**Hand-over note: visit to a municipal beach contractor**

They clean hotel beaches at dawn, by hand, and can't find the crew. They want an unmanned, battery-driven tracked beach cleaning robot that lifts litter out of the top layer of sand and leaves the sand behind. We expect to sell 30 a year.

- **Work:** a strip at least 550 mm wide, down to 40 mm, at 900 m² an hour. It must keep everything from cigarette ends (8 mm) to 66 mm drink cans.
- **Litter:** 35 kg on board, emptied by one person, no single lift over 25 kg.
- **Travel:** 2.5 km/h, up 15 degrees of dry sand when full, clearing 75 mm obstacles. Ground pressure at most 20 kPa.
- **Buried rock:** the front must take the robot's full push, 2,100 N.
- **Power:** 48 V, 3 kW, and three hours of ordinary cleaning on a charge.
- **Size, ready to drive:** 1,800 long, 1,250 wide (their gates), 1,100 mm high. At most 400 kg empty, for their trailer.
- **Camera:** their standard pan-tilt head, 5.4 kg, 274 mm at its tallest. Its foot is 140 mm square, with four M6 screws on a 110 mm square.
- **Surroundings:** salt spray, blown sand, rain, 40 °C, and the public nearby. Emergency stops to ISO 13850, within reach from both sides.
- **Cost:** 14,000 euros in parts and labour.

We are a general machinery builder. We machine, weld, cut and form sheet, paint and assemble, and we have the usual outside suppliers for castings, forgings, mouldings, extrusions, rubber, plating and electronics.

The designer's answer:

**Staying on top of the sand**

I start with weight, because soft sand punishes it. At the brief's limit the robot is 400 kg plus 35 kg of litter, or 4,270 N. At 20 kPa that needs 0.213 m² of track. Two tracks 148 mm wide with 745 mm on the ground give 0.2205 m², so 19.4 kPa. A cheaper 100 mm track of the same length would press with 28.6 kPa. My own mass estimate is 315 kg empty, or 3,430 N loaded, which gives 15.6 kPa. Four road wheels carry each track, and the middle two hang on a rocking bogie so that both stay loaded on uneven ground.

On a 15 degree slope, taking rolling resistance as a fifth of the weight, the full robot needs 3,430 x (0.259 + 0.193) = 1,550 N. Each track has an eight-tooth sprocket at 60 mm pitch, a working radius of 76.4 mm. A 1 kW motor on a 30:1 worm gearbox gives 70 N m, and two of them push 1,830 N. At 100 rpm the speed is 8 x 60 x 100 = 48 m a minute, or 2.9 km/h. Peak torque is double, so grip sets the limit on a rock: 2,100 N is 0.61 of the loaded weight.

The sprocket overhangs its bearing by 80 mm. With 1,830 N of peak track pull and 500 N of tension in both runs, the 30 mm shaft sees 2,830 x 0.080 = 226 N m, or 85 MPa in bending. With torsion that makes 97 MPa, about half the yield of 304 stainless. Fatigue at the sharp shoulder beside the bearing has still to be calculated. A 25 mm shaft would see about 170 MPa, too near yield for shock loads.

**Getting litter up and sand out**

A blade alone only heaps sand, and the belly is too low for a sieve with boxes under it. The litter has to climb. I let a rotor with rubber fingers throw sand and litter over a blade onto a rising mesh belt with 5 mm openings. Sand falls through, and litter drops over the belt's head into boxes. The belt rises 373 mm over 635 mm at 36 degrees. At a gentler 25 degrees the same rise takes 287 mm more length, and with the pickup raised the robot would reach about 1,880 mm. So it stays steep and carries 40 mm flights.

The mesh is 622 mm wide between chains whose inner faces stand 630 mm apart, which leaves 4 mm a side. With 610 mm of mesh it would be 10, and a cigarette end could slip through. Outside each chain there are another 20 mm to the rail, so a 3 mm steel strip, welded to the rail, covers chain and gap from the blade's top edge to the belt's head.

For 900 m² an hour on 622 mm of mesh, the robot drives at 0.402 m/s. At 40 mm depth the 698 mm blade takes in 0.0112 m³ of sand a second. The belt runs at 0.635 m/s and can carry 0.0158 m³ a second in a 40 mm layer, even if nothing falls through. That layer weighs 25 kg. Lifting it takes about 146 N and friction another 76 N, which on the 40.6 mm sprocket radius is 9.0 N m. The conveyor's motor gives 12.

Rubber fingers fold back over stones where steel tines would jam or break. Four to a star leave 73 mm between hub and blade, so a 66 mm can passes.

The whole pickup swings on the belt's head shaft. A parallel lift would move the belt's head away from the chute, but here the drop point never moves. Two 3,500 N screw actuators pull on a lever of at least 360 mm and give 2,520 N m. With the blade fully down, 2,100 N acts 526 mm below the pivot, which is 1,105 N m, and I estimate 350 for the pickup's own weight. The screws lock themselves, so they need no brake, and there is no oil to leak on a beach. Their lower pins lie in slots with 35 mm of travel. The pickup can therefore ride up on a skid by about 70 mm at the blade instead of being forced down.

One box with 35 kg in it would break the 25 kg lifting limit, so there are two. Each is about 4.3 kg of 1.5 mm stainless plus 17.5 kg of litter, or 22 kg. They lift straight out under a rear-opening lid. Their 5 mm slots let the last sand out while a 600 N unbalance motor shakes their cradle on rubber mounts.

**A body at thirty a year**

The cost aim decides the body. A moulded shell would look smoother, but tooling at, say, 40,000 euros over two years' sixty machines adds 670 euros to each. Flat facets in 2 mm 5052 aluminium need only a laser and a press brake. Every surface must then be flat, with its bends reachable, and a few corners are welded before coating. The chassis and gantry are mostly 5 mm steel plate and 40 x 40 x 3 tube, cut and welded, and the pickup's sides are 5 mm plate bolted to tie bars.

The wheels are turned from 6061 bar and hard anodised against sand. At 360 a year in three shapes, casting patterns and the machining that would still follow don't pay. All twelve run on one bearing size, 6204, behind lip seals. The finger stars, at 630 a year, justify a simple steel-rule die.

I buy tracks, gearmotors, actuators, chain, mesh belt, flange bearings, battery and electronics. Head, foot and rotor shafts all use the same bore-25 flange unit.

The 42 kg battery stands low at the rear and balances the pickup. Drivers and converters stand on two aluminium panels above the tracks. The controller, computer, router and safety relay share a sealed box under the roof, with every lead plugged in from outside. Power runs along the right side and crosses behind the boxes. Leads to the pickup and lid hang in slack loops.

Assembly starts with the welded chassis and the track units. Cradle, bulkhead, chute and battery follow. The pickup is built on a bench and lowered into open slots in the chassis, then the gantry closes over it. Head-shaft bearings, actuators, electronics box and litter boxes go in before the side panels, ends, front cover and lid. For a track change, a screw lets the idler back 32 mm.

**Where it stands against the brief**

- **Strip and depth:** met on paper; 650 mm over the fingers, 622 on the mesh, and the blade reaches 60 mm down. At 40 mm the rails' lower edges also cut about 30 mm into the sand beside the blade, and the side arms about 6 mm, which adds drag. How it holds depth in wet sand is to be tested.
- **900 m² an hour:** to be tested; wet sand sieves slowly.
- **Litter from 8 to 66 mm:** missed behind the blade, otherwise to be tested; the 5 mm openings, the 4 mm beside the mesh and the 73 mm throat suit it, but litter can come to rest on the strips over the chains, out of the flights' reach. A cigarette end can also drop between the blade's top edge and the belt, where 49 mm is open between flights and 13 mm at their tips, and fall back onto the beach through the 46 mm between blade and skid. A curved floor must join blade and skid there, about 5 mm off the flights' tips, so that they sweep it clear.
- **35 kg, lifts under 25 kg:** lifts met, at 22 kg a box, but one level full of stones at 1.6 kg a litre weighs 27, so it needs a fill limit; 35 kg missed with ordinary litter. Level full, the two boxes hold only about 29 litres, so light litter fills them long before 35 kg. That weight would take 1.2 kg a litre, denser than water. At a guess of 0.2 kg a litre, to be weighed on their beach, it needs 175 litres, but the bay behind the belt, 320 x 640 x 300 mm, has room for about 60. Belt, battery and body must be laid out again round larger boxes, within the brief's size and still with no lift over 25 kg.
- **Speed:** met, 2.9 km/h against 2.5.
- **Slope:** met on paper, to be tested.
- **Obstacles:** met in the middle, with 90 mm under the raised skid; missed right beside the tracks, where the track beams hang down to 56 mm. Wheels at least 38 mm larger must lift the axles and the beams' lower edges by 19 mm, and the beams' tops and the chassis must rise 38 mm to clear them. The blade would then reach only 22 mm down, so the lift must lower it further, and its margin and the track's length be worked out again.
- **Ground pressure:** met as a mean, 15.6 kPa of the 20 allowed; the peak isn't shown, and needs the centre of mass worked out.
- **2,100 N on a rock:** at the blade's middle the lift holds it with a margin of 1.7; at one end a single actuator carries about its full 3,500 N, with nothing in hand, so stronger ones must be chosen. The blade itself is to be tested.
- **3 kW at 48 V:** nominal ratings add up to about 3 kW; motor losses come on top if everything runs flat out, so the controller must cap the total. To be tested.
- **Three hours:** 5.1 kWh allows a mean of 1.7 kW. To be tested.
- **Size:** met; about 1,595 long with the pickup raised, 1,100 wide, and 974 high with the camera at its worst tilt, within 1,800 x 1,250 x 1,100.
- **Mass:** met by estimate, 315 kg; to be weighed.
- **Camera:** met; its 110 mm screw pattern and 140 mm foot are carried on the gantry.
- **Salt, sand, rain, heat:** to be tested. The fan has the lowest stated rating, IP55.
- **Stops:** four buttons at the corners cut the drives; the function to ISO 13850 is to be tested. Each side has two, but at 516 mm they sit below the 600 mm which that standard recommends, and must move up.
- **Cost:** not costed; parts and hours must be added up against the 14,000 euros before release. Folded sheet, bar-turned wheels and shared bearings serve it.

One danger I can't accept: a finger may still reach the track sprocket, its hub and the rotor chain, so the brief's need to work with the public nearby is missed. Fixed guards must enclose all three and still let sand fall out. How they are held beside the moving track, and come off for a track change, must be worked out. A hand or foot can also reach the rotor under the hood, whose contact edge helps only when touched. Safety-rated person sensors must stop rotor and travel first.

Two weak spots stay open. The actuators' strokes take only 17 seconds, but how warm their bridges get in long lifting at full load is to be tested. The tracks also run outside the cleaned strip and press some litter down before the next pass; whether the blade still lifts it must be tried on sand.

The guards, the person sensors, the floor between blade and skid, the higher axles and chassis, the higher stop buttons, the stronger actuators, and the larger boxes with their new layout aren't in the model that follows yet. All seven must be in it, and size, mass, balance and ground pressure worked out again, before we release it for building. The guards and person sensors must then pass their tests on the first robot before public use.

design.py (build123d, millimetres) builds the pieces and their assembly, and ends with product, the parts list, where each made piece names the folder of its shop programs. Its other words: bodies: what moves as one, the first standing still; joins: how the copies of a body hold; joints: a tree, each at 0 in the pose drawn; stops: copies that meet at the end of a range; loops: pins that close a linkage; couples: gears, screws, belts and cables; cables: drawn only; order: each copy with the way it comes from, and how far; show: about six seconds of the product at work; digs: goes into the ground; carries: the load of its use; yearly: how many are made in a year; spec: the ratings, loads, sizes and flows of such a product; drives: what moves each axis; tools: tool points with their payload. Part 1 of 5:

FILE: design.py
"""Tracked beach cleaning robot. x points forward, y to the robot's left, z up."""

import math
from contextlib import contextmanager

from build123d import *


# ---- Stock
SKIN = 2  # aluminium covers
SHEET = 3  # cradle, ribs, equipment panels
PLATE, THICK = 5, 10  # steel frames, and their lugs
FOAM, SQUEEZED = 6, 4  # gaskets, free and shut
TUBE, TUBE_WALL, TUBE_R = 40, 3, 5
LEAD = 0.5  # lead-in chamfers
CLEAR = {3: 3.4, 4: 4.5, 5: 5.5, 6: 6.6, 8: 9, 10: 11, 12: 13.5}
PITCH = {3: 0.5, 4: 0.7, 5: 0.8, 6: 1, 8: 1.25, 10: 1.5, 12: 1.75, 16: 2}
RIVET_NUT_HOLE, RIVET_NUT_HEAD = 9, 1.5  # M6, in the tubes' walls
WELD_NUTS = {6: (11, 5, 8), 8: (14, 6.5, 10.5)}  # DIN 929: flats, height, hole
LOCK_NUTS = {4: (7, 5), 5: (8, 6.2), 6: (10, 7), 8: (13, 9.2)}  # ISO 10511: flats, height
SIDES = {"right": -1, "left": 1}

# ---- Body
BODY_Y = 520
NOSE_X, NOSE_Y, CORNER_X = 702, 257, 630
TAIL_X, TAIL_Y, TAIL_CORNER_X = -700, 400, -668
WALL_Z, WALL_TOP, CHINE = 370, 578, 25
FLOOR_Z = WALL_Z - CHINE
FLOOR_Y, FLOOR_END = 376, 420  # the floor over each track
RETURN = 30  # flanges between the panels
SEAM, LEDGE_W, LEDGE_END, GASKET_W = 2, 20, 30, 10  # ledges and gasket
LEDGE_Y = BODY_Y - SKIN - LEDGE_W / 2
SEAM_Z = WALL_TOP + SEAM
LIP = 17
EAVE_Z = SEAM_Z + LIP
ROOF_Z, ROOF_Y, ROOF_FRONT, ROOF_REAR = 700, 471, 498, 123
HINGE_X, HINGE_Y, LID_GAP = 225, 227, 3
LID_LEDGE, COVER_LEDGE = (TAIL_CORNER_X + LEDGE_END, HINGE_X - LID_GAP), (HINGE_X + LID_GAP, CORNER_X - LEDGE_END)
NOSE_FALL = (ROOF_Z - EAVE_Z) / (CORNER_X - ROOF_FRONT)
LID_FALL = (ROOF_Z - EAVE_Z) / (ROOF_REAR - TAIL_CORNER_X)
NOSE_EAVE = ROOF_Z - NOSE_FALL * (NOSE_X - ROOF_FRONT)
NOSE_TOP = NOSE_EAVE - LIP - SEAM
TAIL_EAVE = ROOF_Z - LID_FALL * (ROOF_REAR - TAIL_X)
TUB_Z, TUB_FRONT, TUB_JOINT = 205, 60, -661
WINDOW_W, WINDOW_H, WINDOW_AT = 426, 89, 130
PANE_W, PANE_H, PANE_T = 480, 128, 3
LAMP_D, LAMP_BARREL, LAMP_AT, LAMP_Z = 138, 120, 133, 446
SONAR_D, SONAR_AT, SONAR_Z = 58, 33, 441
STOP_AT, STOP_Z, TAIL_STOP_AT = 243, 516, 75
BUTTON_PITCH, BUTTON_Z = 81, 450
VENT_X, VENT_Z, VENT_D, SPEAKER_D = -290, 450, 104, 126
FAN, FAN_HOLES = 70, 61.5
TAIL_FITTING_Y, TAIL_FITTING_Z = 280, 530  # isolator and charging socket
DIODE, DIODE_Z = (84, 80, 28), 445  # under the charging socket
LONG_LATCH, SHORT_LATCH = 60, 45
LATCHES = ((320, LONG_LATCH), (57, LONG_LATCH), (-430, SHORT_LATCH))  # x and length
HINGE_L, HINGE_W, HINGE_T, KNUCKLE = 75, 50, 1.5, 6.8
HINGE_Z = ROOF_Z + KNUCKLE / 2
HINGE_SEAL = (HINGE_X - 10, HINGE_X + 20)  # a rubber strip under the lid's gap
HANDLE_X, HANDLE_SPAN, HANDLE_H = 140, 170, 17
SOLAR_FROM, SOLAR_L, SOLAR_W, SOLAR_T = 23, 796, 834, 2
CELL_FROM, CELL_L, CELL_PITCH, CELL_COLUMNS = 75, 710, 137, 6
JUNCTION = (60, 300)  # under the solar panel
RIB_Y, RIB_RIVET_Y, RIB_RIVETS = 425, 445, (149, 390, 621)
STRUT_LID, STRUT_FRAME, STRUT_Y = (-150, 628), (160, 553), 440
STRUT_OUT, STRUT_STROKE, STRUT_TUBE = 485, 200, 262  # the gas springs' full length ends the lid's swing
LID_SWITCH, LID_SWITCH_HOLES, LID_SWITCH_AT, LID_SWITCH_GAP = (26, 36, 13), 22, 810, 3  # face to face with its magnet
SWITCH_BRACKET_W, SWITCH_BRACKET_Z, SWITCH_SET = 44, 540, (-3, 3)
CAMERA_X, CAMERA_FOOT, CAMERA_HOLES, CAMERA_LEAD = 407, 140, 110, 40
DAMPER_H, PAN_Z, TILT_Z, POD_Y, POD_D = 24, 786, 869, 112, 90
PAN, TILT = 33, 6
FIN, GPS, RADIO, ROOF_GROMMET = (345, -192), (457, -120), (397, -280), (279, 53)
FIN_LEAD = (FIN[0] + 100, FIN[1])
LINE_PLUG, LINE_PLUG_D, LINE_PLUG_L, ROOF_CLIP = (270, -145), 16, 60, (355, -115)
STUDS = ((322, 335), (218, 304))  # two small screws, on the roof and down the nose

# ---- Tracks
TRACK_Y, TRACK_W, TRACK_PITCH = 456, 148, 60
CARCASS, LUG, HORN = 10, 12, 14
WHEEL_D, WHEEL_W, WHEEL_X = 120, 124, (260, 10, -240, -485)
WHEEL_Z = LUG + CARCASS + WHEEL_D / 2
SPROCKET, SPROCKET_D, SPROCKET_TEETH, SPROCKET_T = (-560, 182), 142, 8, 20
TRACK_TOP = SPROCKET[1] + SPROCKET_D / 2
IDLER_D, ROLLER_D, IDLER_W = 138, 88, 60
IDLER, ROLLER = (332, TRACK_TOP - IDLER_D / 2), (-195, TRACK_TOP - ROLLER_D / 2)  # the idler stands where a new track of 39 pitches is taut
BOGIE, BUSH_L = ((WHEEL_X[1] + WHEEL_X[2]) / 2, 132), 6.5
LINER_BORE, LINER_D, LINER_FLANGE = 18, 20, 1  # dry plastic bushes in the bogie's plates
BEAM_W, BEAM_Z, BEAM_REAR, BEAM_FRONT, BEAM_EDGE = 152, 160, -465, 250, 112
BEAM_NOTCH = (22, 36)  # lets the idler go back
BEARING_D, BEARING_W, BEARING_SUNK, BEARING_PRESS = 47, 14, 9, 0.015  # 6204-2RS C3 in an N7 seat, against a shoulder
SEAL_W, SEAL_LAND = 7, 30  # a DIN 3760 seal stands outside each bearing and runs on its collar
WHEEL_AXLE, BOGIE_AXLE, IDLER_AXLE = BEAM_W - 2 * PLATE, BEAM_W + 2 * LINER_FLANGE + 0.4, 78
AXLE_BAR, AXLE_THREAD, WAIST_D, WAIST_W, RIM_W = 25, 23, 64, 68, 28
GUIDE, GUIDE_WALL, GUIDE_R, GUIDE_X, GUIDE_L, GUIDE_END = 50, 4, 6, 95, 112, 16
SLIDER, SLIDER_R, SLIDER_X, FORK_X, TENSION_L = 40, 2, 128, 245, 80  # set to 500 N in the track; 32 back to change one, 23 forward as it wears
BEAM_BOLTS, SLEEVE_D, WELD_CHAMFER = (-20, 20), 20, 2
GEARBOX_W, GEARBOX_D, GEARBOX_PCD, GEARBOX_SPIGOT, WORM_X = 112, 124, 95, 70, 55
HOUSING_D, HOUSING_FLANGE, HOUSING_L = 115, 10, 32
DRIVE_D, HUB_FROM, HUB_TO = 30, -32, 55

# ---- Chassis and gantry
CHASSIS_Y = 363
CHASSIS_OUT = CHASSIS_Y + PLATE
CROSS_X, REAR_TUBE_X, CROSS_L = (-430, -20), -665, 1000
CROSS_TOP = BEAM_Z + TUBE
TOW_EYE, TOW_EYE_D, TOW_HOLE = (-706, 174), 52, 25  # for a shackle
RAIL_FROM, RAIL_TO = -655, 400
RAIL_Y, PANEL_SCREWS, FLOOR_SCREWS = CHASSIS_OUT + TUBE / 2, (-554, -236), (240, 370)
RAIL_Z = FLOOR_Z - RIVET_NUT_HEAD - TUBE / 2
PAD, PAD_T, HEAD_SLOT = (130, 68), 12, 34  # thickens the chassis for the head shaft's bolts
TUB_SCREWS = [(x, z) for x in (-400, 35) for z in (222, 285)] + [(-640, 285)]
TUB_REAR_SCREWS = [(-674, 225), (-674, 290)]
CHEEK_SCREWS = [(x, z) for x in (125, 265) for z in (410, 470)]
GANTRY_TOP = (400, ROOF_Z - SKIN - PLATE - TUBE / 2)
GANTRY_LOW = (STRUT_FRAME, (280, STRUT_FRAME[1]))
BATTERY_X, BATTERY = -560, (190, 410, 280)
BATTERY_BOLTS = [(BATTERY_X + x, y) for x in (-55, 55) for y in (-220, 220)]
MOUNT_Y, MOUNT_H = 280, 20
CRADLE_Z, CRADLE_FLOOR, CRADLE_Y = CROSS_TOP + RIVET_NUT_HEAD + MOUNT_H, 160, 330
CRADLE_REAR, CRADLE_FRONT, CRADLE_FLARE = -390, -110, 21  # its walls and cheeks flare, and lead the boxes to their seats
BIN_T, BIN_W, BIN_GAP, BIN_LOW, BIN_HIGH, BIN_LEAN, SIEVE = 1.5, 322, 3, 325, 445, 35, 5  # two boxes, which lift straight out behind the belt's head
BIN_Z, BIN_REAR, BIN_FRONT, BIN_Y = CRADLE_FLOOR + SHEET, CRADLE_REAR + 5, CRADLE_FRONT - 5, (BIN_W + BIN_GAP) / 2
GRIP, GRIP_SIZE, GRIP_WALL = (-275, BIN_HIGH - 13), 20, 1.5
BAR, BAR_WALL, BAR_L, BAR_HOOK = 25, 2, 690, 4  # its two knobs clamp the boxes to the cradle, with 400 N each
BAR_Z, KNOB_STUD = GRIP[1] + GRIP_SIZE / 2 + 12, 40
CHEEK_FROM, CHEEK_TO, CHEEK_TOP = GRIP[0] - 30, GRIP[0] + 50, BAR_Z + BAR + 22
CHUTE, CHUTE_LIP, CHUTE_TAB = ((-55, 372), (-110, 330)), 25, 27  # under the belt's head
BULKHEAD_X, BULKHEAD_Z, BULKHEAD_TOP, BULKHEAD_FLANGE = -430, 232, 595, 24  # between the boxes and the battery
BULKHEAD_NOTCH, BULKHEAD_SCREWS = (300, 520), [(BULKHEAD_X + 14, z) for z in (250, 325)]
SHAKER_X, SHAKER_H, SHAKER_HOLES = -30, 42, (84, 60)
PANEL_X, PANEL_L, PANEL_Y, PANEL_TOP = -395, 530, 372, 530
STATION_PITCH, STATION_Z, STATION_HOLES = 106, 435, 60
BOX_X, BOX_L, BOX_W, BOX_H = 220, 156, 500, 90
BOX_Z, BOX_SCREW_Y, BOX_FOOT_W = STRUT_FRAME[1] + TUBE / 2 + RIVET_NUT_HEAD + SHEET, 285, 64
BOX_SKIRT, BOX_LID_SCREW_X, BLIND_NUT_HOLE = 22, 45, 5.4
BOARD_L, BOARD_W, BOARD_T, BOARD_Y, STANDOFF = 130, 100, 1.6, 0, 10
BOARD_HOLES = [(x, y) for x in (-58, 58) for y in (-34, 34)]
BOX_UNITS = {"Navigation computer": (135, (110, 100, 28)), "Router": (-110, (70, 50, 28)), "Safety relay": (-178, (100, 45, 23))}  # their sockets are on top
SOCKET_Z, SOCKET_BACK, SOCKET_FACE, PLUG_L, UNIT_SOCKET_X = 62, 15, 4, 46, 20
SIDE_SOCKETS = (-54, -27, 27, 54)
FRONT_SOCKETS = {"reset": -191, "stop": -164, "fin": -110, "lamps": -20, "nose": 20, "edge": 50, "satellite": 95, "radio": 122, "camera": 149, "display": 176}
SIDE_PLUGS, SIDE_PLUG_Y, FRONT_PLUG_X = (-21, -7, 7, 21), 48, 38  # where the leads plug into the board
CAN_PLUG, RELAY_PLUG, EDGE_PLUG = (-36, -22), (10, -18), (45, 36)
CLAMP_D, CLAMP_RISE, CLAMP_LEG = 25, 15, 22  # clamps of the cable looms
LOOM_Z, LOOM_CLAMPS, CHEEK_CLAMP = 542, (-410, -145), (112, 597)
CROSS_LOOM_Z, CROSS_CLAMPS = 572, (-220, 0, 220)
CLIP_RISE, STOP_LEAD_Z, MOTOR_LEAD_Z, LAMP_LEAD_Z = 8, 540, 515, 400  # clips of single cables
STOP_CLIPS, MOTOR_CLIPS, LAMP_CLIPS = (-350, -100, 150, 400), (-60, 150), (-120, 120)
EDGE_CLIP, EDGE_WALL_CLIP, MOTOR_CLIP_RISE = (630, 184), (480, 460), 9

# ---- Pickup
HEAD, SLOPE = (-30, 465), 36  # lift pivot and head shaft
LIFT = (-5, 10)
CHAIN_PITCH, CHAIN_ROLLER, CHAIN_PLATE, CHAIN_W = 12.7, 8.51, 11.8, 17  # 08B-1
BELT_TEETH, BELT_RUN, BELT_Y = 20, 50, 322
BELT_ROD, ROD_EVERY, MESH_W, FLIGHT, FLIGHT_T, FLIGHT_EVERY = 6, 3, 622, 40, 8, 12
BELT_C = BELT_RUN * CHAIN_PITCH
PICKUP_Y, ARM_Y = 349, 385
PICKUP_OUT = PICKUP_Y + PLATE
PIVOT_D, PIVOT_W, BOSS_D, BOSS_FLANGE, BOSS_FLANGE_T, BOSS_PCD = 52, 15, 62, 90, 8, 76  # 6205-2RS behind a lip seal
BOSS_IN, BOSS_OUT = -14, 11  # from the rail's inner face
ARM_GAP = ARM_Y - PLATE - PICKUP_OUT
TIES, TIE_D, TIE_THREAD = (150, 330, 510), 20, 18
SLIDE_FROM, SLIDE_L, SLIDE_W, SLIDE_H, SLIDE_SCREWS = 60, 525, 35, 18, (90, 245, 400, 555)
SLIDE_HOLE, WASHER_T = 7.5, 1.6  # the slides have room to grow when warm
RUNNER_Y, RUNNER_W, RUNNER_H = 107, 20, 25  # carry the belt's rods between the chains
COVER_Y, COVER_V = 312, 52  # inner edge and top of the strips over the chains
SKID, SKID_TAB, SKID_BOLTS = ((408, 25), (430, 3), (540, 3), (572, 22)), 33, ((450, 22), (520, 22))
SHAFT_D, UNIT_BOLTS, UNIT_FLANGE, UNIT_RING = 25, 99, 14, (1.7, 35.8)  # UCFL205
MOTOR_SPACER = 24  # the conveyor's gearmotor stands outside the left unit
ROTOR, ROTOR_R = (695, 103), 90
STARS, STAR_PITCH, STAR_T, STAR_HUB, FINGER_ROOT, FINGER_TIP = 21, 32, 10, 42, 18, 8  # rubber, 70 Shore A
CORE, CORE_L, STAR_SPACER, STAR_SPACER_WALL = 30, 688, 35, 2  # the square of the rotor's shaft drives the stars
DISC_D, DISC_Y, COLLAR_D, COLLAR_W = 80, (STARS + 1) / 2 * STAR_PITCH - STAR_T / 2, 40, 16  # DIN 705 collars
CHAIN_SLOPE, CHAIN_Y, CHAIN_LINKS, ROTOR_TEETH, MOTOR_TEETH = 37, 432, 58, 15, 13
CHAIN_TAKE_UP = (-1, 7)  # the rotor's motor slides so far along the chain
HOOD = ((640, 206), (697, 206), (767, 176), (799, 99))  # its underside
HOOD_BACK_Y, HOOD_SCREW_Y, HOOD_SCREWS, TRIM_D = 360, 367, (21, 52), 20
ENTRY, ENTRY_R, ENTRY_TAB, ENTRY_BEVEL = ((700, 6), (625, 20), (578, 120)), 10, 36, 25
ROD, ROD_D, ROD_THREAD, COLLAR_Y = (555, 218), 16, 15, (-320, 0, 320)
ARM_BOLTS = ((605, 112), (605, 172))
GUARD_Y, GUARD_R, GUARD_DEEP, GUARD_POSTS, POST_THREAD = 459, 45, 47, (52, 92), 10
RAM_TOP, RAM_FOOT, RAM_L = (400, 630), (322, 355), (220, 320)
RAM_PIN_D, RAM_EYE, RAM_GAP, RAM_FORK_W = 12, 24, 25, 56  # each pin lies in double shear
RAM_Y, RAM_CLIP = PICKUP_Y - RAM_GAP / 2, (10, 20, 1.2)  # DIN 6799: groove, outside, thickness
RAM_FLOAT = 35  # the pickup hangs at the end of two slots; on its skid it rides up in them, by 70 at the blade
STRUT_PIN = {"spigot": 10, "shank": 16, "d": 7.95, "eye": 10, "groove": 6, "clip": 0.7}
PIN_PLAY, PIN_HEAD = 0.3, 4
HEAD_SHAFT, FOOT_SHAFT, ROTOR_SHAFT = (-420, 513), (-394, 394), (-457, 428)
SPROCKET_KEY_Y, MOTOR_KEY_Y = BELT_Y - 11, 460

X, Y, Z = Vector(1, 0, 0), Vector(0, 1, 0), Vector(0, 0, 1)
CUT = Mode.SUBTRACT
UP = (Align.CENTER, Align.CENTER, Align.MIN)
DOWN = (Align.CENTER, Align.CENTER, Align.MAX)


# ---- Places
def xz(point, y=0):
    return Vector(point[0], y, point[1])


def facing(point, way, x_dir=None):
    """A place at point whose z points that way."""
    way = Vector(way).normalized()
    return Location(Plane(point, x_dir=x_dir or (Y if abs(way.X) > 0.99 else X - way * way.X), z_dir=way))


def upright(y):
    """For a flat piece drawn in side view, with its far face at y."""
    return facing((0, y, 0), -Y)


def polar(centre, radius, degrees):
    return centre[0] + radius * math.cos(math.radians(degrees)), centre[1] + radius * math.sin(math.radians(degrees))


def along(u, v=0):
    """A point u down the conveyor from its head and v above its middle."""
    return polar(polar(HEAD, u, -SLOPE), v, 90 - SLOPE)


def on_line(a, b, s, off=0):
    """The point s from a toward b, and off to the left of that way."""
    heading = math.degrees(math.atan2(b[1] - a[1], b[0] - a[0]))
    return polar(polar(a, s, heading), off, heading + 90)


def pitch_r(teeth):
    return CHAIN_PITCH / 2 / math.sin(math.pi / teeth)


def on_facet(s, distance, z, tail=False):
    """A place on a corner facet, that far from its inner edge."""
    a, b = ((TAIL_X, TAIL_Y), (TAIL_CORNER_X, BODY_Y)) if tail else ((NOSE_X, NOSE_Y), (CORNER_X, BODY_Y))
    x, y = on_line(a, b, distance)
    out = Vector(b[1] - a[1], s * (a[0] - b[0]), 0) * (-1 if tail else 1)
    return facing((x, s * y, z), out, Z.cross(out))


FOOT = along(BELT_C)
CHAIN_C = (CHAIN_LINKS - (ROTOR_TEETH + MOTOR_TEETH) / 2) / 2 * CHAIN_PITCH
ROTOR_MOTOR = polar(ROTOR, CHAIN_C, 180 - CHAIN_SLOPE)
ROTOR_BOLTS = [polar(ROTOR, k * UNIT_BOLTS / 2, 90 - CHAIN_SLOPE) for k in (-1, 1)]
FOOT_BOLTS = [along(BELT_C + k * UNIT_BOLTS / 2) for k in (-1, 1)]
HEAD_BOLTS = [(HEAD[0] + k * UNIT_BOLTS / 2, HEAD[1]) for k in (-1, 1)]
MOTOR_BOLTS = [(ROTOR_MOTOR[0], ROTOR_MOTOR[1] + k * UNIT_BOLTS / 2) for k in (-1, 1)]
GEARBOX_BOLTS = [polar(SPROCKET, GEARBOX_PCD / 2, 45 + 90 * k) for k in range(4)]
ENTRY_BOLTS = [on_line(*ENTRY[1:], s, 24) for s in (28, 92)]
POSTS = [polar(ROTOR, p, 180 - CHAIN_SLOPE) for p in GUARD_POSTS]
BELT_TOP = pitch_r(BELT_TEETH) - CHAIN_PLATE / 2  # where the chains lie on their slides
TIE_V = pitch_r(BELT_TEETH) - BELT_ROD / 2 - RUNNER_H - TIE_D / 2
BOSS_SCREWS = [polar((0, 0), BOSS_PCD / 2, 45 + 90 * k) for k in range(4)]
RAM_SLOPE = math.degrees(math.atan2(RAM_FOOT[1] - RAM_TOP[1], RAM_FOOT[0] - RAM_TOP[0]))
CHUTE_SCREWS = [on_line(*CHUTE, s, 17) for s in (13, 43)]
NOSE_PLANE = facing((ROOF_FRONT, 0, ROOF_Z), (NOSE_FALL, 0, 1))  # x runs down the nose
LID_PLANE = facing((ROOF_REAR, 0, ROOF_Z), (-LID_FALL, 0, 1))  # -x runs down the lid
BLADE_PLANE = facing(xz(ENTRY[0]), xz(on_line(*ENTRY[:2], 0, -1)) - xz(ENTRY[0]))
GUARD_PLANE = facing(xz(ROTOR, -GUARD_Y), -Y, xz(ROTOR) - xz(ROTOR_MOTOR))  # -x runs up the chain
WINDOW_SCREWS = [NOSE_PLANE * Pos(WINDOW_AT + a, b) for a in (-54, 54) for b in (-229, 0, 229)]
CAMERA_SCREWS = [(CAMERA_X + a * CAMERA_HOLES / 2, b * CAMERA_HOLES / 2) for a in (-1, 1) for b in (-1, 1)]
FAN_SCREWS = [(a * FAN_HOLES / 2, b * FAN_HOLES / 2) for a in (-1, 1) for b in (-1, 1)]
SHAKER_BOLTS = [(a * SHAKER_HOLES[0] / 2, b * SHAKER_HOLES[1] / 2) for a in (-1, 1) for b in (-1, 1)]
BUTTONS = [facing((NOSE_X, (k - 1.5) * BUTTON_PITCH, BUTTON_Z), X) for k in range(4)]
TAIL_FITTINGS = [facing((TAIL_X, s * TAIL_FITTING_Y, TAIL_FITTING_Z), -X) for s in (-1, 1)]
HANDLE_FEET = [(HANDLE_X, s * HANDLE_SPAN / 2) for s in (-1, 1)]
MAGNET_PLACE = LID_PLANE * Pos(-LID_SWITCH_AT, 0, -SKIN)
LID_SWITCH_PLACE = MAGNET_PLACE * Pos(0, 0, -2 * LID_SWITCH[2] - LID_SWITCH_GAP)
LID_SWITCH_SCREWS = [Pos(0, s * LID_SWITCH_HOLES / 2, LID_SWITCH[2] - 4) for s in (-1, 1)]
SWITCH_BRACKET_SCREWS = [facing((TAIL_X, s * LID_SWITCH_HOLES / 2, SWITCH_BRACKET_Z), -X) for s in (-1, 1)]
DIODE_SCREWS = [facing((TAIL_X, TAIL_FITTING_Y, DIODE_Z + s * STATION_HOLES / 2), -X) for s in (-1, 1)]
CROSS_LOOM = [facing((BULKHEAD_X, y, CROSS_LOOM_Z), -X, -Z) for y in CROSS_CLAMPS]
STUD_PLACES = [Pos(*STUDS[0], ROOF_Z), NOSE_PLANE * Pos(*STUDS[1])]
COLLAR_GRUB = facing((15, 0, 17), X)
STATIONS = [(k - 2) * STATION_PITCH for k in range(5)]


def panel_screws(s, tail):
    """Through the return flange of the nose or rear panel into that of a side panel."""
    x, y = (TAIL_X + 19, TAIL_Y) if tail else (NOSE_X - 19, NOSE_Y)
    return [facing((x, s * (y - SKIN), z), -s * Y) for z in ((400, 550) if tail else (395, 495))]


def hood_screws(s):
    return [facing(xz(on_line(a, b, d, SKIN), s * HOOD_SCREW_Y), xz(on_line(a, b, 0, 1)) - xz(a)) for a, b in (HOOD[1:3], HOOD[2:4]) for d in HOOD_SCREWS]


def key_place(shaft_d, z):
    """The floor of a keyway, on the +x side of a shaft along z."""
    return facing((shaft_d / 2 - 4, 0, z), X, Z)


def latch_place(s, x):
    """Where the bail bears on its hook; the place's x points up."""
    return facing((x, s * BODY_Y, SEAM_Z + 2), s * Y, Z)


def latch_rivets(size):
    return [Pos(-size * k, 0, 1) for k in (0.49, 0.79)]


def catch_rivets(size):
    return [Pos(7.5, k * size / 11, 1) for k in (-1, 1)]


def hinge_holes(way):
    """For screws through the front cover (1), or rivets in the lid (-1)."""
    return [Pos(HINGE_X + way * 15, s * HINGE_Y + y, ROOF_Z + HINGE_T) for s in (-1, 1) for y in (-28, 0, 28)]


def rib_rivets(s):
    return [LID_PLANE * Pos(-d, s * RIB_RIVET_Y) for d in RIB_RIVETS]


# ---- Features
def pierce(d, places, depth=12):
    """Holes down the z of each place."""
    with Locations(*[p * Pos(0, 0, 1) for p in places]):
        Cylinder(d / 2, depth + 1, align=DOWN, mode=CUT)


def circles(d, points, mode=CUT):
    with Locations(*points):
        Circle(d / 2, mode=mode)


def slots(d, points, travel, degrees):
    """Slots in the open sketch, in which what stands at points can go from travel[0] to travel[1] along that way."""
    with Locations(*[polar(p, sum(travel) / 2, degrees) for p in points]):
        SlotCenterToCenter(travel[1] - travel[0], d, rotation=degrees, mode=CUT)


def outline(points, mode=Mode.ADD):
    """A polygon in the open sketch."""
    area = sum(a[0] * b[1] - a[1] * b[0] for a, b in zip(points, [*points[1:], points[0]]))
    Polygon(*(points if area > 0 else points[::-1]), align=None, mode=mode)


def revolved(*points, mode=Mode.ADD):
    """A half section of (diameter, z) points, turned about z."""
    add(Solid.revolve(Face(Wire.make_polygon([(d / 2, 0, z) for d, z in points])), 360, Axis.Z), mode=mode)


def tapped_end(d, deep, z, way):
    """A blind tapped hole in the end at z of a turned piece, with its tap drill's point."""
    core, drilled = round(d - PITCH[d] - 0.01, 1), deep + 3 * PITCH[d]
    revolved(*[(a, z + way * b) for a, b in ((0, 0), (d, 0), (d, deep), (core, deep), (core, drilled), (0, drilled + 0.3 * core))], mode=CUT)


def keyway(shaft_d, z, length):
    """For a DIN 6885 A key 8 x 7."""
    with BuildSketch(Plane(key_place(shaft_d, z))) as slot:
        SlotOverall(length, 8)
    extrude(slot.sketch, amount=5, mode=CUT)


def folded(t, out, facets, radius=None, beside=()):
    """Bent sheet, t thick. facets: (parent's index, corners) of its face toward out, the first with no parent; each is bent
    from its parent along their common edge. Facets that only meet, or meet one of beside, get an open corner to weld."""
    radius = radius or t
    rings, normals = [], []
    edges = lambda ring: list(zip(ring, ring[1:] + ring[:1]))
    shares = lambda ring, a, b: any((p - a).length + (q - b).length < 1e-6 for p, q in edges(ring))
    for parent, corners in [*facets, *[(-1, c) for c in beside]]:
        ring = [Vector(c) for c in corners]
        normal = sum((a.cross(b) for a, b in edges(ring)), Vector()).normalized()
        if normal.dot(Vector(out)) < 0 if parent is None else any(shares(r, a, b) for r in rings for a, b in edges(ring)):
            ring, normal = ring[::-1], -normal
        rings.append(ring)
        normals.append(normal)
    lines, bends = [], []
    for i, ring in enumerate(rings[:len(facets)]):
        inset = []
        for k, (a, b) in enumerate(edges(ring)):
            way, back = (b - a).normalized(), 0
            for j, other in enumerate(rings):
                if shares(other, b, a):
                    angle = normals[i].get_angle(normals[j])
                    convex = normals[i].cross(normals[j]).dot(way) > 0
                    bent = j < len(facets) and (facets[j][0] == i or facets[i][0] == j)
                    back = (radius * bent + t * convex) * math.tan(math.radians(angle / 2)) + 0.02 * (not bent)
                    if bent and i < j:
                        bends.append((i, k, j, next(m for m, p in enumerate(other) if (p - b).length < 1e-6), way, angle, convex))
            inset.append((a + normals[i].cross(way) * back, way))
        corners = [p + u * ((q - p).cross(v).dot(normals[i]) / u.cross(v).dot(normals[i])) for (p, u), (q, v) in zip(inset[-1:] + inset[:-1], inset)]
        lines.append([[a, b] for a, b in edges(corners)])
    solids, bent_edges = [], {e for i, k, j, m, *_ in bends for e in ((i, k), (j, m))}
    for i, k, j, m, way, angle, convex in bends:  # a bend runs where both facets have metal; their corners are relieved
        start, end = max(lines[i][k][0].dot(way), lines[j][m][1].dot(way)), min(lines[i][k][1].dot(way), lines[j][m][0].dot(way))
        meets = lambda turn: any((f, (e + d) % len(lines[f])) in bent_edges for f, e, d in ((i, k, turn), (j, m, -turn)))
        start, end = start + 0.6 * t * meets(-1), end - 0.6 * t * meets(1)
        for f, e, ends in ((i, k, (start, end)), (j, m, (end, start))):
            for n, s in enumerate(ends):
                shift, near = s - lines[f][e][n].dot(way), (e + 2 * n - 1) % len(lines[f])
                lines[f][e][n] += way * shift
                if abs(shift) > 1e-6 and (f, near) not in bent_edges:
                    edge = lines[f][near]
                    edge[1 - n] = lines[f][e][n] if abs(shift) < t / 2 else edge[1 - n] + (edge[n] - edge[1 - n]).normalized() * min(1.5 * abs(shift), 2.5 * t)
        a, b = lines[i][k]
        section = Face(Wire.make_polygon([a, b, b - normals[i] * t, a - normals[i] * t]))
        solids.append(Solid.revolve(section, angle, Axis(a - normals[i] * (radius + t) if convex else a + normals[i] * radius, way if convex else -way)))
    for line, normal in zip(lines, normals):
        points = [p for pair in line for p in pair]
        solids.append(Solid.extrude(Face(Wire.make_polygon([p for p, q in edges(points) if (p - q).length > 1e-5])), -normal * t))
    return solids[0].fuse(*solids[1:], tol=1e-5).clean() if len(solids) > 1 else solids[0]


def strip(section, half):
    """The facets of a section in side view, drawn out from y = -half to half."""
    return [(k - 1 if k else None, [xz(a, -half), xz(b, -half), xz(b, half), xz(a, half)]) for k, (a, b) in enumerate(zip(section, section[1:]))]


def wrap(wheels, out):
    """The closed path that runs clockwise round wheels (x, y, radius), out from their rims."""
    pairs = list(zip(wheels, wheels[1:] + wheels[:1]))
    turns = [math.degrees(math.atan2(b[1] - a[1], b[0] - a[0]) + math.acos((a[2] - b[2]) / math.dist(a[:2], b[:2]))) for a, b in pairs]
    edges = []
    for (a, b), now, then in zip(pairs, turns, turns[1:] + turns[:1]):
        edges.append(Edge.make_line(polar(a, a[2] + out, now), polar(b, b[2] + out, now)))
        edges.append(Edge.make_three_point_arc(*[polar(b, b[2] + out, now - (now - then) % 360 * f) for f in (0, 0.5, 1)]))
    return Wire(edges)


def band(wheels, inner, outer):
    return Face(wrap(wheels, outer)).cut(Face(wrap(wheels, inner))).face()


def chain_pins(n1, n2, c, links):
    """Each pin of a roller chain round sprockets at the origin and at x = c: its point, and the angle that points outward."""
    r1, r2 = pitch_r(n1), pitch_r(n2)
    lean = math.degrees(math.asin((r1 - r2) / c))
    wrap2 = n2 * (0.5 - lean / 180)
    run = (links - wrap2 - n1 * (0.5 + lean / 180)) / 2
    step = c * math.cos(math.radians(lean)) / run
    pins = []
    for s in range(links):
        if s < run:
            centre, r, turn, on = (0, 0), r1, 90 - lean, s * step
        elif s < run + wrap2:
            centre, r, turn, on = (c, 0), r2, 90 - lean - (s - run) * 360 / n2, 0
        elif s < 2 * run + wrap2:
            centre, r, turn, on = (c, 0), r2, lean - 90, (s - run - wrap2) * step
        else:
            centre, r, turn, on = (0, 0), r1, lean - 90 - (s - 2 * run - wrap2) * 360 / n1, 0
        pins.append((polar(polar(centre, r, turn), on, turn - 90), turn))
    return pins


# ---- Covers
def side_panel(s):
    """Wall, corner facets, chine and floor of one side, drawn for the left and turned over by s."""
    def chine(a, b, y):  # where the chine under the facet from a to b ends, at that y
        p, q = on_line(a, b, 0, CHINE), on_line(a, b, 1, CHINE)
        return p[0] + (q[0] - p[0]) * (y - p[1]) / (q[1] - p[1]), y, FLOOR_Z

    nose, corner, tail_corner, tail = (NOSE_X, NOSE_Y), (CORNER_X, BODY_Y), (TAIL_CORNER_X, BODY_Y), (TAIL_X, TAIL_Y)
    front, rear = chine(nose, corner, BODY_Y - CHINE), chine(tail_corner, tail, BODY_Y - CHINE)
    ledge = LEDGE_Y - LEDGE_W / 2
    facets = [
        (None, [(*tail_corner, WALL_TOP), (*corner, WALL_TOP), (*corner, WALL_Z), (*tail_corner, WALL_Z)]),
        (0, [(*tail_corner, WALL_TOP), (*corner, WALL_TOP), (COVER_LEDGE[1], ledge, WALL_TOP), (LID_LEDGE[0], ledge, WALL_TOP)]),
        (0, [(*tail_corner, WALL_Z), (*corner, WALL_Z), front, rear]),
        (2, [rear, front, (front[0], 478, FLOOR_Z), (FLOOR_END, 478, FLOOR_Z), (FLOOR_END, FLOOR_Y, FLOOR_Z), (rear[0], FLOOR_Y, FLOOR_Z)]),
        (0, [(*corner, WALL_TOP), (*nose, NOSE_TOP), (*nose, WALL_Z), (*corner, WALL_Z)]),
        (4, [(*corner, WALL_Z), (*nose, WALL_Z), chine(nose, corner, NOSE_Y + 1), front]),
        (4, [(*nose, NOSE_TOP), (*nose, WALL_Z), (NOSE_X - RETURN, NOSE_Y, WALL_Z + 10), (NOSE_X - RETURN, NOSE_Y, NOSE_TOP - 10)]),
        (0, [(*tail_corner, WALL_TOP), (*tail, WALL_TOP), (*tail, WALL_Z), (*tail_corner, WALL_Z)]),
        (7, [(*tail_corner, WALL_Z), (*tail, WALL_Z), chine(tail_corner, tail, TAIL_Y + 1), rear]),
        (7, [(*tail, WALL_TOP), (*tail, WALL_Z), (TAIL_X + RETURN, TAIL_Y, WALL_Z + 10), (TAIL_X + RETURN, TAIL_Y, WALL_TOP - 10)]),
    ]
    with BuildPart() as panel:
        add(folded(SKIN, s * Y, [(parent, [(x, s * y, z) for x, y, z in corners]) for parent, corners in facets]))
        pierce(LAMP_BARREL + 1, [on_facet(s, LAMP_AT, LAMP_Z)], 3)
        pierce(30.5, [on_facet(s, SONAR_AT, SONAR_Z)], 3)
        pierce(22.3, [on_facet(s, STOP_AT, STOP_Z), on_facet(s, TAIL_STOP_AT, STOP_Z, True)], 3)
        pierce(CLEAR[6], panel_screws(s, False) + panel_screws(s, True), 5)
        pierce(CLEAR[6], [Pos(x, s * RAIL_Y, FLOOR_Z + SKIN) for x in PANEL_SCREWS + FLOOR_SCREWS])
        pierce(3.1, [latch_place(s, x) * p for x, size in LATCHES for p in latch_rivets(size)], 5)
        vent = facing((VENT_X, s * BODY_Y, VENT_Z), s * Y)
        pierce(101 if s > 0 else FAN + 6, [vent], 3)
        if s < 0:
            pierce(CLEAR[4], [vent * Pos(*p) for p in FAN_SCREWS], 3)
    return panel.part


def make_right_side_panel():
    return side_panel(-1)


def make_left_side_panel():
    return side_panel(1)


def end_panel(x, y, top, way):
    """A flat end of the body with its chine and two return flanges; way is its outward x."""
    back = x - way * RETURN
    return folded(SKIN, way * X, [
        (None, [(x, -y, top), (x, y, top), (x, y, WALL_Z), (x, -y, WALL_Z)]),
        (0, [(x, y, WALL_Z), (x, -y, WALL_Z), (x - way * CHINE, 4 - y, FLOOR_Z), (x - way * CHINE, y - 4, FLOOR_Z)]),
        *[(0, [(x, s * y, top), (x, s * y, WALL_Z), (back, s * y, WALL_Z + 10), (back, s * y, top - 10)]) for s in (-1, 1)]])


def make_nose_panel():
    with BuildPart() as panel:
        add(end_panel(NOSE_X, NOSE_Y, NOSE_TOP, 1))
        pierce(22.3, BUTTONS, 3)
        pierce(CLEAR[6], panel_screws(-1, False) + panel_screws(1, False), 5)
    return panel.part


def make_rear_panel():
    with BuildPart() as panel:
        add(end_panel(TAIL_X, TAIL_Y, WALL_TOP, -1))
        pierce(30.5, TAIL_FITTINGS, 3)
        pierce(CLEAR[4], SWITCH_BRACKET_SCREWS, 3)
        pierce(CLEAR[5], DIODE_SCREWS, 3)
        pierce(CLEAR[6], panel_screws(-1, True) + panel_screws(1, True), 5)
    return panel.part


def make_switch_bracket():  # slotted, to set the lid switch's gap
    tip = (LID_SWITCH_PLACE * Pos(LID_SWITCH[0] / 2 + 2, 0)).position
    x = TAIL_X + SKIN
    with BuildPart() as bracket:
        add(folded(SKIN, -X, strip([(x, SWITCH_BRACKET_Z - 11), (x, tip.Z - LID_FALL * (tip.X - x)), (tip.X, tip.Z)], SWITCH_BRACKET_W / 2)))
        pierce(CLEAR[4], [LID_SWITCH_PLACE * Pos(0, p.position.Y) for p in LID_SWITCH_SCREWS], 3)
        with BuildSketch(Plane.YZ.offset(x)):
            with Locations(*[(p.position.Y, SWITCH_BRACKET_Z) for p in SWITCH_BRACKET_SCREWS]):
                SlotCenterToCenter(SWITCH_SET[1] - SWITCH_SET[0], CLEAR[4], rotation=90)
        extrude(amount=SKIN, mode=CUT)
    return bracket.part


def lip(a, b, bottom=None):
    """The upright rim under the edge from a to b."""
    return [a, b, *[(p[0], p[1], bottom or p[2] - LIP) for p in (b, a)]]


def make_front_cover():
    back = HINGE_X + LID_GAP / 2
    roof, ridge, eave, corner, nose = [[(x, s * y, z) for s in (-1, 1)] for x, y, z in (
        (back, ROOF_Y, ROOF_Z), (ROOF_FRONT, ROOF_Y, ROOF_Z), (back, BODY_Y, EAVE_Z), (CORNER_X, BODY_Y, EAVE_Z), (NOSE_X, NOSE_Y, NOSE_EAVE))]
    with BuildPart() as cover:
        add(folded(SKIN, Z, [
            (None, [roof[0], ridge[0], ridge[1], roof[1]]),
            (0, [ridge[0], corner[0], nose[0], nose[1], corner[1], ridge[1]]),
            *[(0, [roof[k], ridge[k], corner[k], eave[k]]) for k in (0, 1)],
            *[(2 + k, lip(eave[k], corner[k])) for k in (0, 1)],
            *[(1, lip(corner[k], nose[k])) for k in (0, 1)],
            (1, lip(*nose))]))
        with Locations(NOSE_PLANE * Pos(WINDOW_AT, 0)):
            Box(WINDOW_H, WINDOW_W, 3 * SKIN, mode=CUT)
        pierce(CLEAR[3], WINDOW_SCREWS)
        pierce(CLEAR[6], [Pos(*p, ROOF_Z) for p in CAMERA_SCREWS])
        pierce(20, [Pos(CAMERA_X + CAMERA_LEAD, 0, ROOF_Z)])  # the camera's lead
        pierce(20, [Pos(*ROOF_GROMMET, ROOF_Z)])
        pierce(12, [Pos(*FIN_LEAD, ROOF_Z)])  # the fin's lead
        pierce(CLEAR[4], hinge_holes(1) + STUD_PLACES)
        pierce(3.1, [latch_place(s, LATCHES[0][0]) * p for s in (-1, 1) for p in catch_rivets(LATCHES[0][1])], 4)
    return cover.part


def lid_facets():
    """The lid's top with its rear rims, and the facet and rim of each cheek."""
    front = HINGE_X - LID_GAP / 2
    roof, ridge, eave, corner, tail = [[(x, s * y, z) for s in (-1, 1)] for x, y, z in (
        (front, ROOF_Y, ROOF_Z), (ROOF_REAR, ROOF_Y, ROOF_Z), (front, BODY_Y, EAVE_Z), (TAIL_CORNER_X, BODY_Y, EAVE_Z), (TAIL_X, TAIL_Y, TAIL_EAVE))]
    top = [(None, [ridge[0], corner[0], tail[0], tail[1], corner[1], ridge[1]]), (0, [roof[0], ridge[0], ridge[1], roof[1]]),
           (0, lip(*tail, SEAM_Z)), *[(0, lip(corner[k], tail[k], SEAM_Z)) for k in (0, 1)]]
    return top, [[(None, [roof[k], ridge[k], corner[k], eave[k]]), (0, lip(eave[k], corner[k]))] for k in (0, 1)]


def make_lid():
    top, cheeks = lid_facets()
    with BuildPart() as lid:
        add(folded(SKIN, Z, top, beside=[c for cheek in cheeks for _, c in cheek]))
        pierce(4.1, hinge_holes(-1) + rib_rivets(-1) + rib_rivets(1))
        pierce(CLEAR[4], [Pos(*p, ROOF_Z) for p in HANDLE_FEET])
        pierce(50, [LID_PLANE * Pos(-JUNCTION[0], JUNCTION[1])])
    return lid.part


def lid_cheek(s):
    top, cheeks = lid_facets()
    with BuildPart() as cheek:
        add(folded(SKIN, s * Y, cheeks[s > 0], beside=[c for _, c in top]))
        pierce(3.1, [latch_place(s, x) * p for x, size in LATCHES[1:] for p in catch_rivets(size)], 4)
    return cheek.part


def make_right_lid_cheek():
    return lid_cheek(-1)


def make_left_lid_cheek():
    return lid_cheek(1)


def lid_rib(s):
    """An angle under the lid with an ear for the gas spring."""
    at = lambda d, y, deep: (LID_PLANE * Pos(-d, s * y, -SKIN - deep)).position
    ear = -(LID_PLANE.inverse() * Pos(xz(STRUT_LID))).position.X
    first, last, edge = RIB_RIVETS[0] - 90, RIB_RIVETS[-1] + 40, RIB_RIVET_Y + 10
    with BuildPart() as rib:
        add(folded(SHEET, -s * Y, [
            (None, [at(d, RIB_Y, deep) for d, deep in ((first, 0), (last, 0), (last, 18), (ear + 90, 30), (ear + 15, 52), (ear - 15, 52), (ear - 90, 30), (first, 22))]),
            (0, [at(first, RIB_Y, 0), at(last, RIB_Y, 0), at(last, edge, 0), at(first, edge, 0)])]))
        pierce(4.1, rib_rivets(s))
        pierce(10.2, [facing(xz(STRUT_LID, s * RIB_Y), -s * Y)], SHEET + 1)
    return rib.part


def make_right_lid_rib():
    return lid_rib(-1)


def make_left_lid_rib():
    return lid_rib(1)


def flat_strip(start, end, width, t):
    with BuildPart() as part:
        with BuildSketch():
            with Locations((start, 0)):
                Rectangle(end - start, width, align=(Align.MIN, Align.CENTER))
        extrude(amount=t)
    return part.part


def make_lid_ledge():  # presses on the gasket
    return flat_strip(*LID_LEDGE, LEDGE_W, SKIN)


def make_cover_ledge():
    return flat_strip(*COVER_LEDGE, LEDGE_W, SKIN)


def make_lid_gasket():  # drawn free: the latches squeeze it by a third
    return flat_strip(LID_LEDGE[0], COVER_LEDGE[1], GASKET_W, FOAM)


def make_hinge_seal():
    with BuildPart() as seal:
        add(flat_strip(*HINGE_SEAL, 2 * (ROOF_Y - 5), SKIN))
        with Locations(*[(HINGE_X + 4, s * HINGE_Y) for s in (-1, 1)]):  # clear of the hinge brackets
            Box(HINGE_W, HINGE_L + 2, 3 * SKIN, align=(Align.MIN, Align.CENTER, Align.CENTER), mode=CUT)
    return seal.part


def make_window():
    with BuildPart() as pane:
        with BuildSketch():
            RectangleRounded(PANE_H, PANE_W, 4)
            circles(4.5, [(NOSE_PLANE.inverse() * p).position - X * WINDOW_AT for p in WINDOW_SCREWS])  # with room to grow in the sun
        extrude(amount=PANE_T)
    return pane.part


def make_vent_grille():
    with BuildPart() as grille:
        with BuildSketch():
            Circle(VENT_D / 2)
            for y, length in ((0, 84), (15, 76), (-15, 76), (30, 44), (-30, 44)):
                with Locations((0, y)):
                    SlotOverall(length, 6, mode=CUT)
            circles(CLEAR[4], FAN_SCREWS)
        extrude(amount=SKIN)
    return grille.part


def make_tub_side():
    top = RAIL_Z - TUBE / 2 - 1.5
    with BuildPart() as side:
        with BuildSketch():
            outline([(TUB_JOINT + 1, TUB_Z), (TUB_FRONT, TUB_Z), (TUB_FRONT, top), (TUB_JOINT + 1, top)])
            circles(HOUSING_D + 8, [SPROCKET])
            circles(CLEAR[5], TUB_SCREWS)
        extrude(amount=SKIN)
    return side.part


def make_tub_rear():
    y, top = CHASSIS_OUT + SKIN, FLOOR_Z - 2
    with BuildPart() as rear:
        add(folded(SKIN, -X, [
            (None, [(TAIL_X, -y, TUB_Z), (TAIL_X, y, TUB_Z), (TAIL_X, y, top), (TAIL_X, -y, top)]),
            *[(0, [(TAIL_X, s * y, TUB_Z), (TAIL_X, s * y, top), (TUB_JOINT, s * y, top), (TUB_JOINT, s * y, TUB_Z)]) for s in (-1, 1)]]))
        pierce(CLEAR[5], [facing(xz(p, s * y), s * Y) for s in (-1, 1) for p in TUB_REAR_SCREWS])
    return rear.part


# ---- Chassis and gantry: welded steel
def make_chassis_side():
    with BuildPart() as side:
        with BuildSketch():
            outline([(-690, 148), (-630, 115), (-495, 115), (-465, 148), (70, 148), (290, 300), (290, 502), (-102, 502), (-125, FLOOR_Z), (-690, FLOOR_Z)])
            fillet(vertices(), 8)
            with Locations(TOW_EYE):
                Circle(TOW_EYE_D / 2)
                Rectangle(TOW_EYE_D, TOW_EYE_D, align=(Align.MIN, Align.CENTER))
                Circle(TOW_HOLE / 2, mode=CUT)
            slots(HEAD_SLOT, [HEAD], (0, 60), 90)  # the head shaft drops in here
            with Locations(*[(a, BEAM_Z + TUBE / 2) for a in CROSS_X]):
                RectangleRounded(TUBE + 0.2, TUBE + 0.2, TUBE_R, mode=CUT)
            with Locations((-280, 240), (-105, 240)):
                RectangleRounded(150, 70, 20, mode=CUT)
            circles(GEARBOX_SPIGOT + 0.3, [SPROCKET])
            circles(CLEAR[8], GEARBOX_BOLTS)
            circles(CLEAR[12], HEAD_BOLTS)
            circles(WELD_NUTS[8][2], CHEEK_SCREWS)
            circles(5, TUB_SCREWS + TUB_REAR_SCREWS + BULKHEAD_SCREWS + CHUTE_SCREWS)
        extrude(amount=PLATE)
    return side.part


def make_head_pad():
    with BuildPart() as pad:
        with BuildSketch():
            with Locations(HEAD):
                RectangleRounded(*PAD, 10)
            slots(HEAD_SLOT, [HEAD], (0, 60), 90)
            circles(12, HEAD_BOLTS)
        extrude(amount=PAD_T)
    return pad.part


def square_tube(length, size=TUBE, wall=TUBE_WALL, r=TUBE_R):
    """Along y, about the origin."""
    with BuildPart() as tube:
        with BuildSketch(Plane.XZ):
            RectangleRounded(size, size, r)
            RectangleRounded(size - 2 * wall, size - 2 * wall, r - wall, mode=CUT)
        extrude(amount=length / 2, both=True)
    return tube.part


def make_cross_tube():
    with BuildPart() as tube:
        add(square_tube(CROSS_L))
        pierce(SLEEVE_D + 0.2, [Pos(0, s * TRACK_Y + y, TUBE / 2) for s in (-1, 1) for y in BEAM_BOLTS], TUBE + 1)
        pierce(RIVET_NUT_HOLE, [Pos(0, s * MOUNT_Y, TUBE / 2) for s in (-1, 1)])
    return tube.part


def make_tube_sleeve():  # keeps the beam's bolt from crushing the cross tube
    with BuildPart() as sleeve:
        end = SLEEVE_D - 2 * WELD_CHAMFER  # the welds are dressed flush
        revolved((CLEAR[12], 0), (end, 0), (SLEEVE_D, WELD_CHAMFER), (SLEEVE_D, TUBE - WELD_CHAMFER), (end, TUBE), (CLEAR[12], TUBE))
    return sleeve.part


def make_rear_tube():
    return square_tube(2 * CHASSIS_Y)


def make_frame_rail():
    with BuildPart() as tube:
        add(square_tube(RAIL_TO - RAIL_FROM))
        pierce(RIVET_NUT_HOLE, [Pos(0, (RAIL_FROM + RAIL_TO) / 2 - x, TUBE / 2) for x in PANEL_SCREWS + FLOOR_SCREWS])
    return tube.part


def make_battery_tray():
    rear, front = REAR_TUBE_X - 5, CROSS_X[0] + 5
    with BuildPart() as tray:
        with BuildSketch():
            with Locations(((rear + front) / 2, 0)):
                RectangleRounded(front - rear, 470, 10)
            with Locations((BATTERY_X + 5, -100), (BATTERY_X + 5, 100)):
                RectangleRounded(150, 160, 20, mode=CUT)
            circles(WELD_NUTS[8][2], BATTERY_BOLTS)
        extrude(amount=PLATE)
    return tray.part

def make_gantry_cheek():
    top = GANTRY_TOP[1] + TUBE / 2 + 3
    with BuildPart() as cheek:
        with BuildSketch():
            outline([(100, 385), (290, 385), (430, 615), (430, top), (365, top), (300, 585), (100, 585)])
            fillet(vertices(), 10)
            with Locations((195, 455)):
                RectangleRounded(90, 100, 20, mode=CUT)
            circles(CLEAR[8], CHEEK_SCREWS)
            circles(10.2, [STRUT_FRAME])
            circles(5, [(CHEEK_CLAMP[0], CHEEK_CLAMP[1] - CLAMP_LEG)])
        extrude(amount=PLATE)
    return cheek.part


def make_ram_lug():
    with BuildPart() as lug:
        with BuildSketch():
            Circle(TUBE / 2)
            Rectangle(TUBE, GANTRY_TOP[1] - TUBE / 2 - RAM_TOP[1], align=(Align.CENTER, Align.MIN))
            Circle(RAM_PIN_D / 2 + 0.1, mode=CUT)
        extrude(amount=PLATE)
    return lug.part


def make_hinge_bracket():
    """Carries a hinge of the lid, through the front cover."""
    with BuildPart() as bracket:
        add(flat_strip(HINGE_X + 5, GANTRY_TOP[0] + TUBE / 2 - 10, HINGE_L, PLATE))
        pierce(4, [Pos(p.position.X, p.position.Y - HINGE_Y, PLATE) for p in hinge_holes(1)[3:]])
    return bracket.part


def make_gantry_tube():
    with BuildPart() as tube:
        add(square_tube(2 * CHASSIS_OUT))
        pierce(RIVET_NUT_HOLE, [Pos(0, s * BOX_SCREW_Y, TUBE / 2) for s in (-1, 1)])
    return tube.part


def make_camera_plate():
    with BuildPart() as plate:
        with BuildSketch():
            with Locations((CAMERA_X, 0)):
                RectangleRounded(CAMERA_FOOT, CAMERA_FOOT, 12)
            circles(WELD_NUTS[6][2], CAMERA_SCREWS)
            circles(40, [(CAMERA_X + CAMERA_LEAD, 0)])
        extrude(amount=PLATE)
    return plate.part


def welded_pin(sunk, middle, spigot, shank, d, eye, groove, clip):
    """A pin that is welded into a plate at z = 0 and keeps an eye, that far from the plate, by a DIN 6799 clip."""
    reach, z = middle - eye / 2, middle + eye / 2 + PIN_PLAY
    with BuildPart() as pin:
        revolved((0, -sunk), (spigot - 1, -sunk), (spigot, LEAD - sunk), (spigot, 0), (shank, 0), (shank, reach), (d, reach), (d, z), (groove, z),
                 (groove, z + clip + 0.05), (d, z + clip + 0.05), (d, z + PIN_HEAD - LEAD), (d - 1, z + PIN_HEAD), (0, z + PIN_HEAD))
    return pin.part


RAM_GRIP = RAM_GAP + 2 * PLATE + PIN_PLAY


def make_ram_pin():
    """A headed pin, kept by a clip."""
    d, z, (groove, _, clip) = RAM_PIN_D - 0.05, RAM_GRIP, RAM_CLIP
    with BuildPart() as pin:
        revolved((0, -3), (17, -3), (18, LEAD - 3), (18, 0), (d, 0), (d, z), (groove, z), (groove, z + clip + 0.05), (d, z + clip + 0.05),
                 (d, z + PIN_HEAD - LEAD), (d - 1, z + PIN_HEAD), (0, z + PIN_HEAD))
    return pin.part


def make_gantry_strut_pin():
    return welded_pin(PLATE, STRUT_Y - CHASSIS_OUT - PLATE, **STRUT_PIN)


def make_lid_strut_pin():
    return welded_pin(SHEET, STRUT_Y - RIB_Y - SHEET, **STRUT_PIN)


# ---- Track units, drawn about the track's middle plane
def make_track_beam():
    front, rear, low = WHEEL_X[0], WHEEL_X[-1], WHEEL_Z - 26
    leg = [(BEAM_REAR, BEAM_Z), (BEAM_FRONT, BEAM_Z), (BEAM_FRONT, 130), (front + 24, 100), (front + 24, low), (front - 25, low), (front - 100, BEAM_EDGE),
           (rear + 100, BEAM_EDGE), (rear + 25, low), (rear - 24, low), (rear - 24, 100), (BEAM_REAR, 135)]
    with BuildPart() as beam:
        add(folded(PLATE, Z, strip(leg[:2], BEAM_W / 2) + [(0, [xz(p, s * BEAM_W / 2) for p in leg]) for s in (-1, 1)]))
        pierce(CLEAR[12], [facing(xz(p, BEAM_W / 2), Y) for p in ((front, WHEEL_Z), (rear, WHEEL_Z), BOGIE)], BEAM_W + 1)
        pierce(CLEAR[12], [Pos(x, y, BEAM_Z) for x in CROSS_X for y in BEAM_BOLTS])
        with BuildSketch(Plane((BEAM_FRONT, 0, BEAM_Z))):
            RectangleRounded(2 * BEAM_NOTCH[0], BEAM_NOTCH[1], 4)
        extrude(amount=-PLATE, mode=CUT)
    return beam.part


def make_roller_lug():
    with BuildPart() as lug:
        with BuildSketch():
            Circle(24)
            Rectangle(48, ROLLER[1] - BEAM_Z, align=(Align.CENTER, Align.MAX))
            Circle(CLEAR[12] / 2, mode=CUT)
        extrude(amount=PLATE)
    return lug.part


def make_bogie_plate():
    axles = [(x - BOGIE[0], WHEEL_Z - BOGIE[1]) for x in WHEEL_X[1:3]]
    with BuildPart() as plate:
        with BuildSketch():
            add(Face(wrap([(*p, 22) for p in ((0, 0), *axles)], 0)))
            circles(CLEAR[12], axles)
            Circle(LINER_D / 2, mode=CUT)
        extrude(amount=PLATE)
    return plate.part


def make_bogie_bush():
    with BuildPart() as bush:
        d = LINER_BORE - 0.05
        revolved((13, 0), (d, 0), (d, BUSH_L - 0.3), (d - 0.6, BUSH_L), (13, BUSH_L))
    return bush.part


def make_tension_guide():
    return square_tube(GUIDE_L, GUIDE, GUIDE_WALL, GUIDE_R)


def make_guide_end():
    with BuildPart() as end:
        with BuildSketch():
            RectangleRounded(GUIDE, GUIDE, GUIDE_R)
            circles(16, [(0, IDLER[1] - BEAM_Z - GUIDE / 2)])
        extrude(amount=GUIDE_END)
    return end.part


def make_slider():
    with BuildPart() as slider:
        with BuildSketch(Plane.YZ):
            RectangleRounded(SLIDER, SLIDER, SLIDER_R)
        extrude(amount=FORK_X - SLIDER_X)
    return slider.part


def make_fork_web():
    with BuildPart() as web:
        with BuildSketch():
            Rectangle(IDLER_AXLE, SLIDER)
        extrude(amount=THICK)
    return web.part


def make_fork_leg():
    with BuildPart() as leg:
        with BuildSketch():
            Circle(SLIDER / 2)
            Rectangle(IDLER[0] - FORK_X, SLIDER, align=(Align.MAX, Align.CENTER))
            Circle(CLEAR[12] / 2, mode=CUT)
        extrude(amount=PLATE)
    return leg.part


def wheel(width, half_rim):
    """A wheel about z with a 6204 seat in each end; half_rim: its outline from the middle to one end."""
    end, seat, bore = width / 2, width / 2 - BEARING_SUNK - BEARING_W, BEARING_D - BEARING_PRESS
    half = [*half_rim, (BEARING_D + 2, end), (bore, end - 1), (bore, seat), (40, seat)]
    with BuildPart() as part:
        revolved(*half, *[(d, -z) for d, z in half[::-1]])
    return part.part


def make_road_wheel():  # the track's horns run in its waist
    return wheel(WHEEL_W, [(WAIST_D, WAIST_W / 2), (WHEEL_D, WAIST_W / 2), (WHEEL_D, WHEEL_W / 2 - 2), (WHEEL_D - 4, WHEEL_W / 2)])


def narrow_wheel(d):  # runs between the horns
    return wheel(IDLER_W, [(d, RIM_W / 2 - 2), (d - 4, RIM_W / 2), (58, RIM_W / 2), (58, IDLER_W / 2 - 1), (56, IDLER_W / 2)])


def make_idler():
    return narrow_wheel(IDLER_D)


def make_top_roller():
    return narrow_wheel(ROLLER_D)


def axle(length, width):
    end, seat = length / 2, width / 2 - BEARING_SUNK - BEARING_W
    half = [(AXLE_BAR, seat), (19.98, seat), (19.98, end - LEAD), (19, end), (0, end)]
    with BuildPart() as part:
        revolved(*half, *[(d, -z) for d, z in half[::-1]])
        for s in (-1, 1):
            tapped_end(12, AXLE_THREAD, s * end, -s)
    return part.part


def make_wheel_axle():
    return axle(WHEEL_AXLE, WHEEL_W)


def make_bogie_axle():
    return axle(BOGIE_AXLE, WHEEL_W)


def make_idler_axle():
    return axle(IDLER_AXLE, IDLER_W)


def collar(length, *rim):
    """Clamps a bearing's inner ring; the wheel's seal runs on its land. rim: its outline from there on."""
    with BuildPart() as part:
        revolved((21, 0), (SEAL_LAND - 2, 0), (SEAL_LAND, 2), *rim, (20, length), (20, LEAD))
    return part.part


def make_wheel_collar():
    length = (WHEEL_AXLE - WHEEL_W) / 2 + BEARING_SUNK
    return collar(length, (SEAL_LAND, length))


def make_bogie_collar():  # stops the bogie on the beam's edge, before a wheel can rub
    length = (BOGIE_AXLE - WHEEL_W) / 2 + BEARING_SUNK
    return collar(length, (SEAL_LAND, BEARING_SUNK + 1), (38, BEARING_SUNK + 1), (38, length))


def make_track_sprocket():
    root = SPROCKET_D / 2
    with BuildPart() as sprocket:
        with BuildSketch():
            Circle(root)
            with PolarLocations(0, SPROCKET_TEETH):
                outline([(root - 4, -13), (root + 12, -6), (root + 12, 6), (root - 4, 13)])
            Circle(50.2 / 2, mode=CUT)
        extrude(amount=SPROCKET_T)
    return sprocket.part


def make_sprocket_hub():
    with BuildPart() as hub:
        revolved((DRIVE_D + 1, HUB_FROM), (58, HUB_FROM), (58, -SPROCKET_T / 2), (50, -SPROCKET_T / 2), (50, HUB_TO - 1), (48, HUB_TO), (DRIVE_D, HUB_TO), (DRIVE_D, HUB_FROM + LEAD))
        Box(DRIVE_D / 2 + 3.3, 8, 4 * HUB_TO, align=(Align.MIN, Align.CENTER, Align.CENTER), mode=CUT)  # DIN 6885 keyway
    return hub.part


DRIVE_SHAFT = (CHASSIS_Y - GEARBOX_W - PLATE + 1 - TRACK_Y, HUB_TO - 1)
DRIVE_KEYS = (CHASSIS_Y - GEARBOX_W / 2 - TRACK_Y, (HUB_FROM + HUB_TO) / 2)
DRIVE_SHOULDER = CHASSIS_OUT + 16 - TRACK_Y
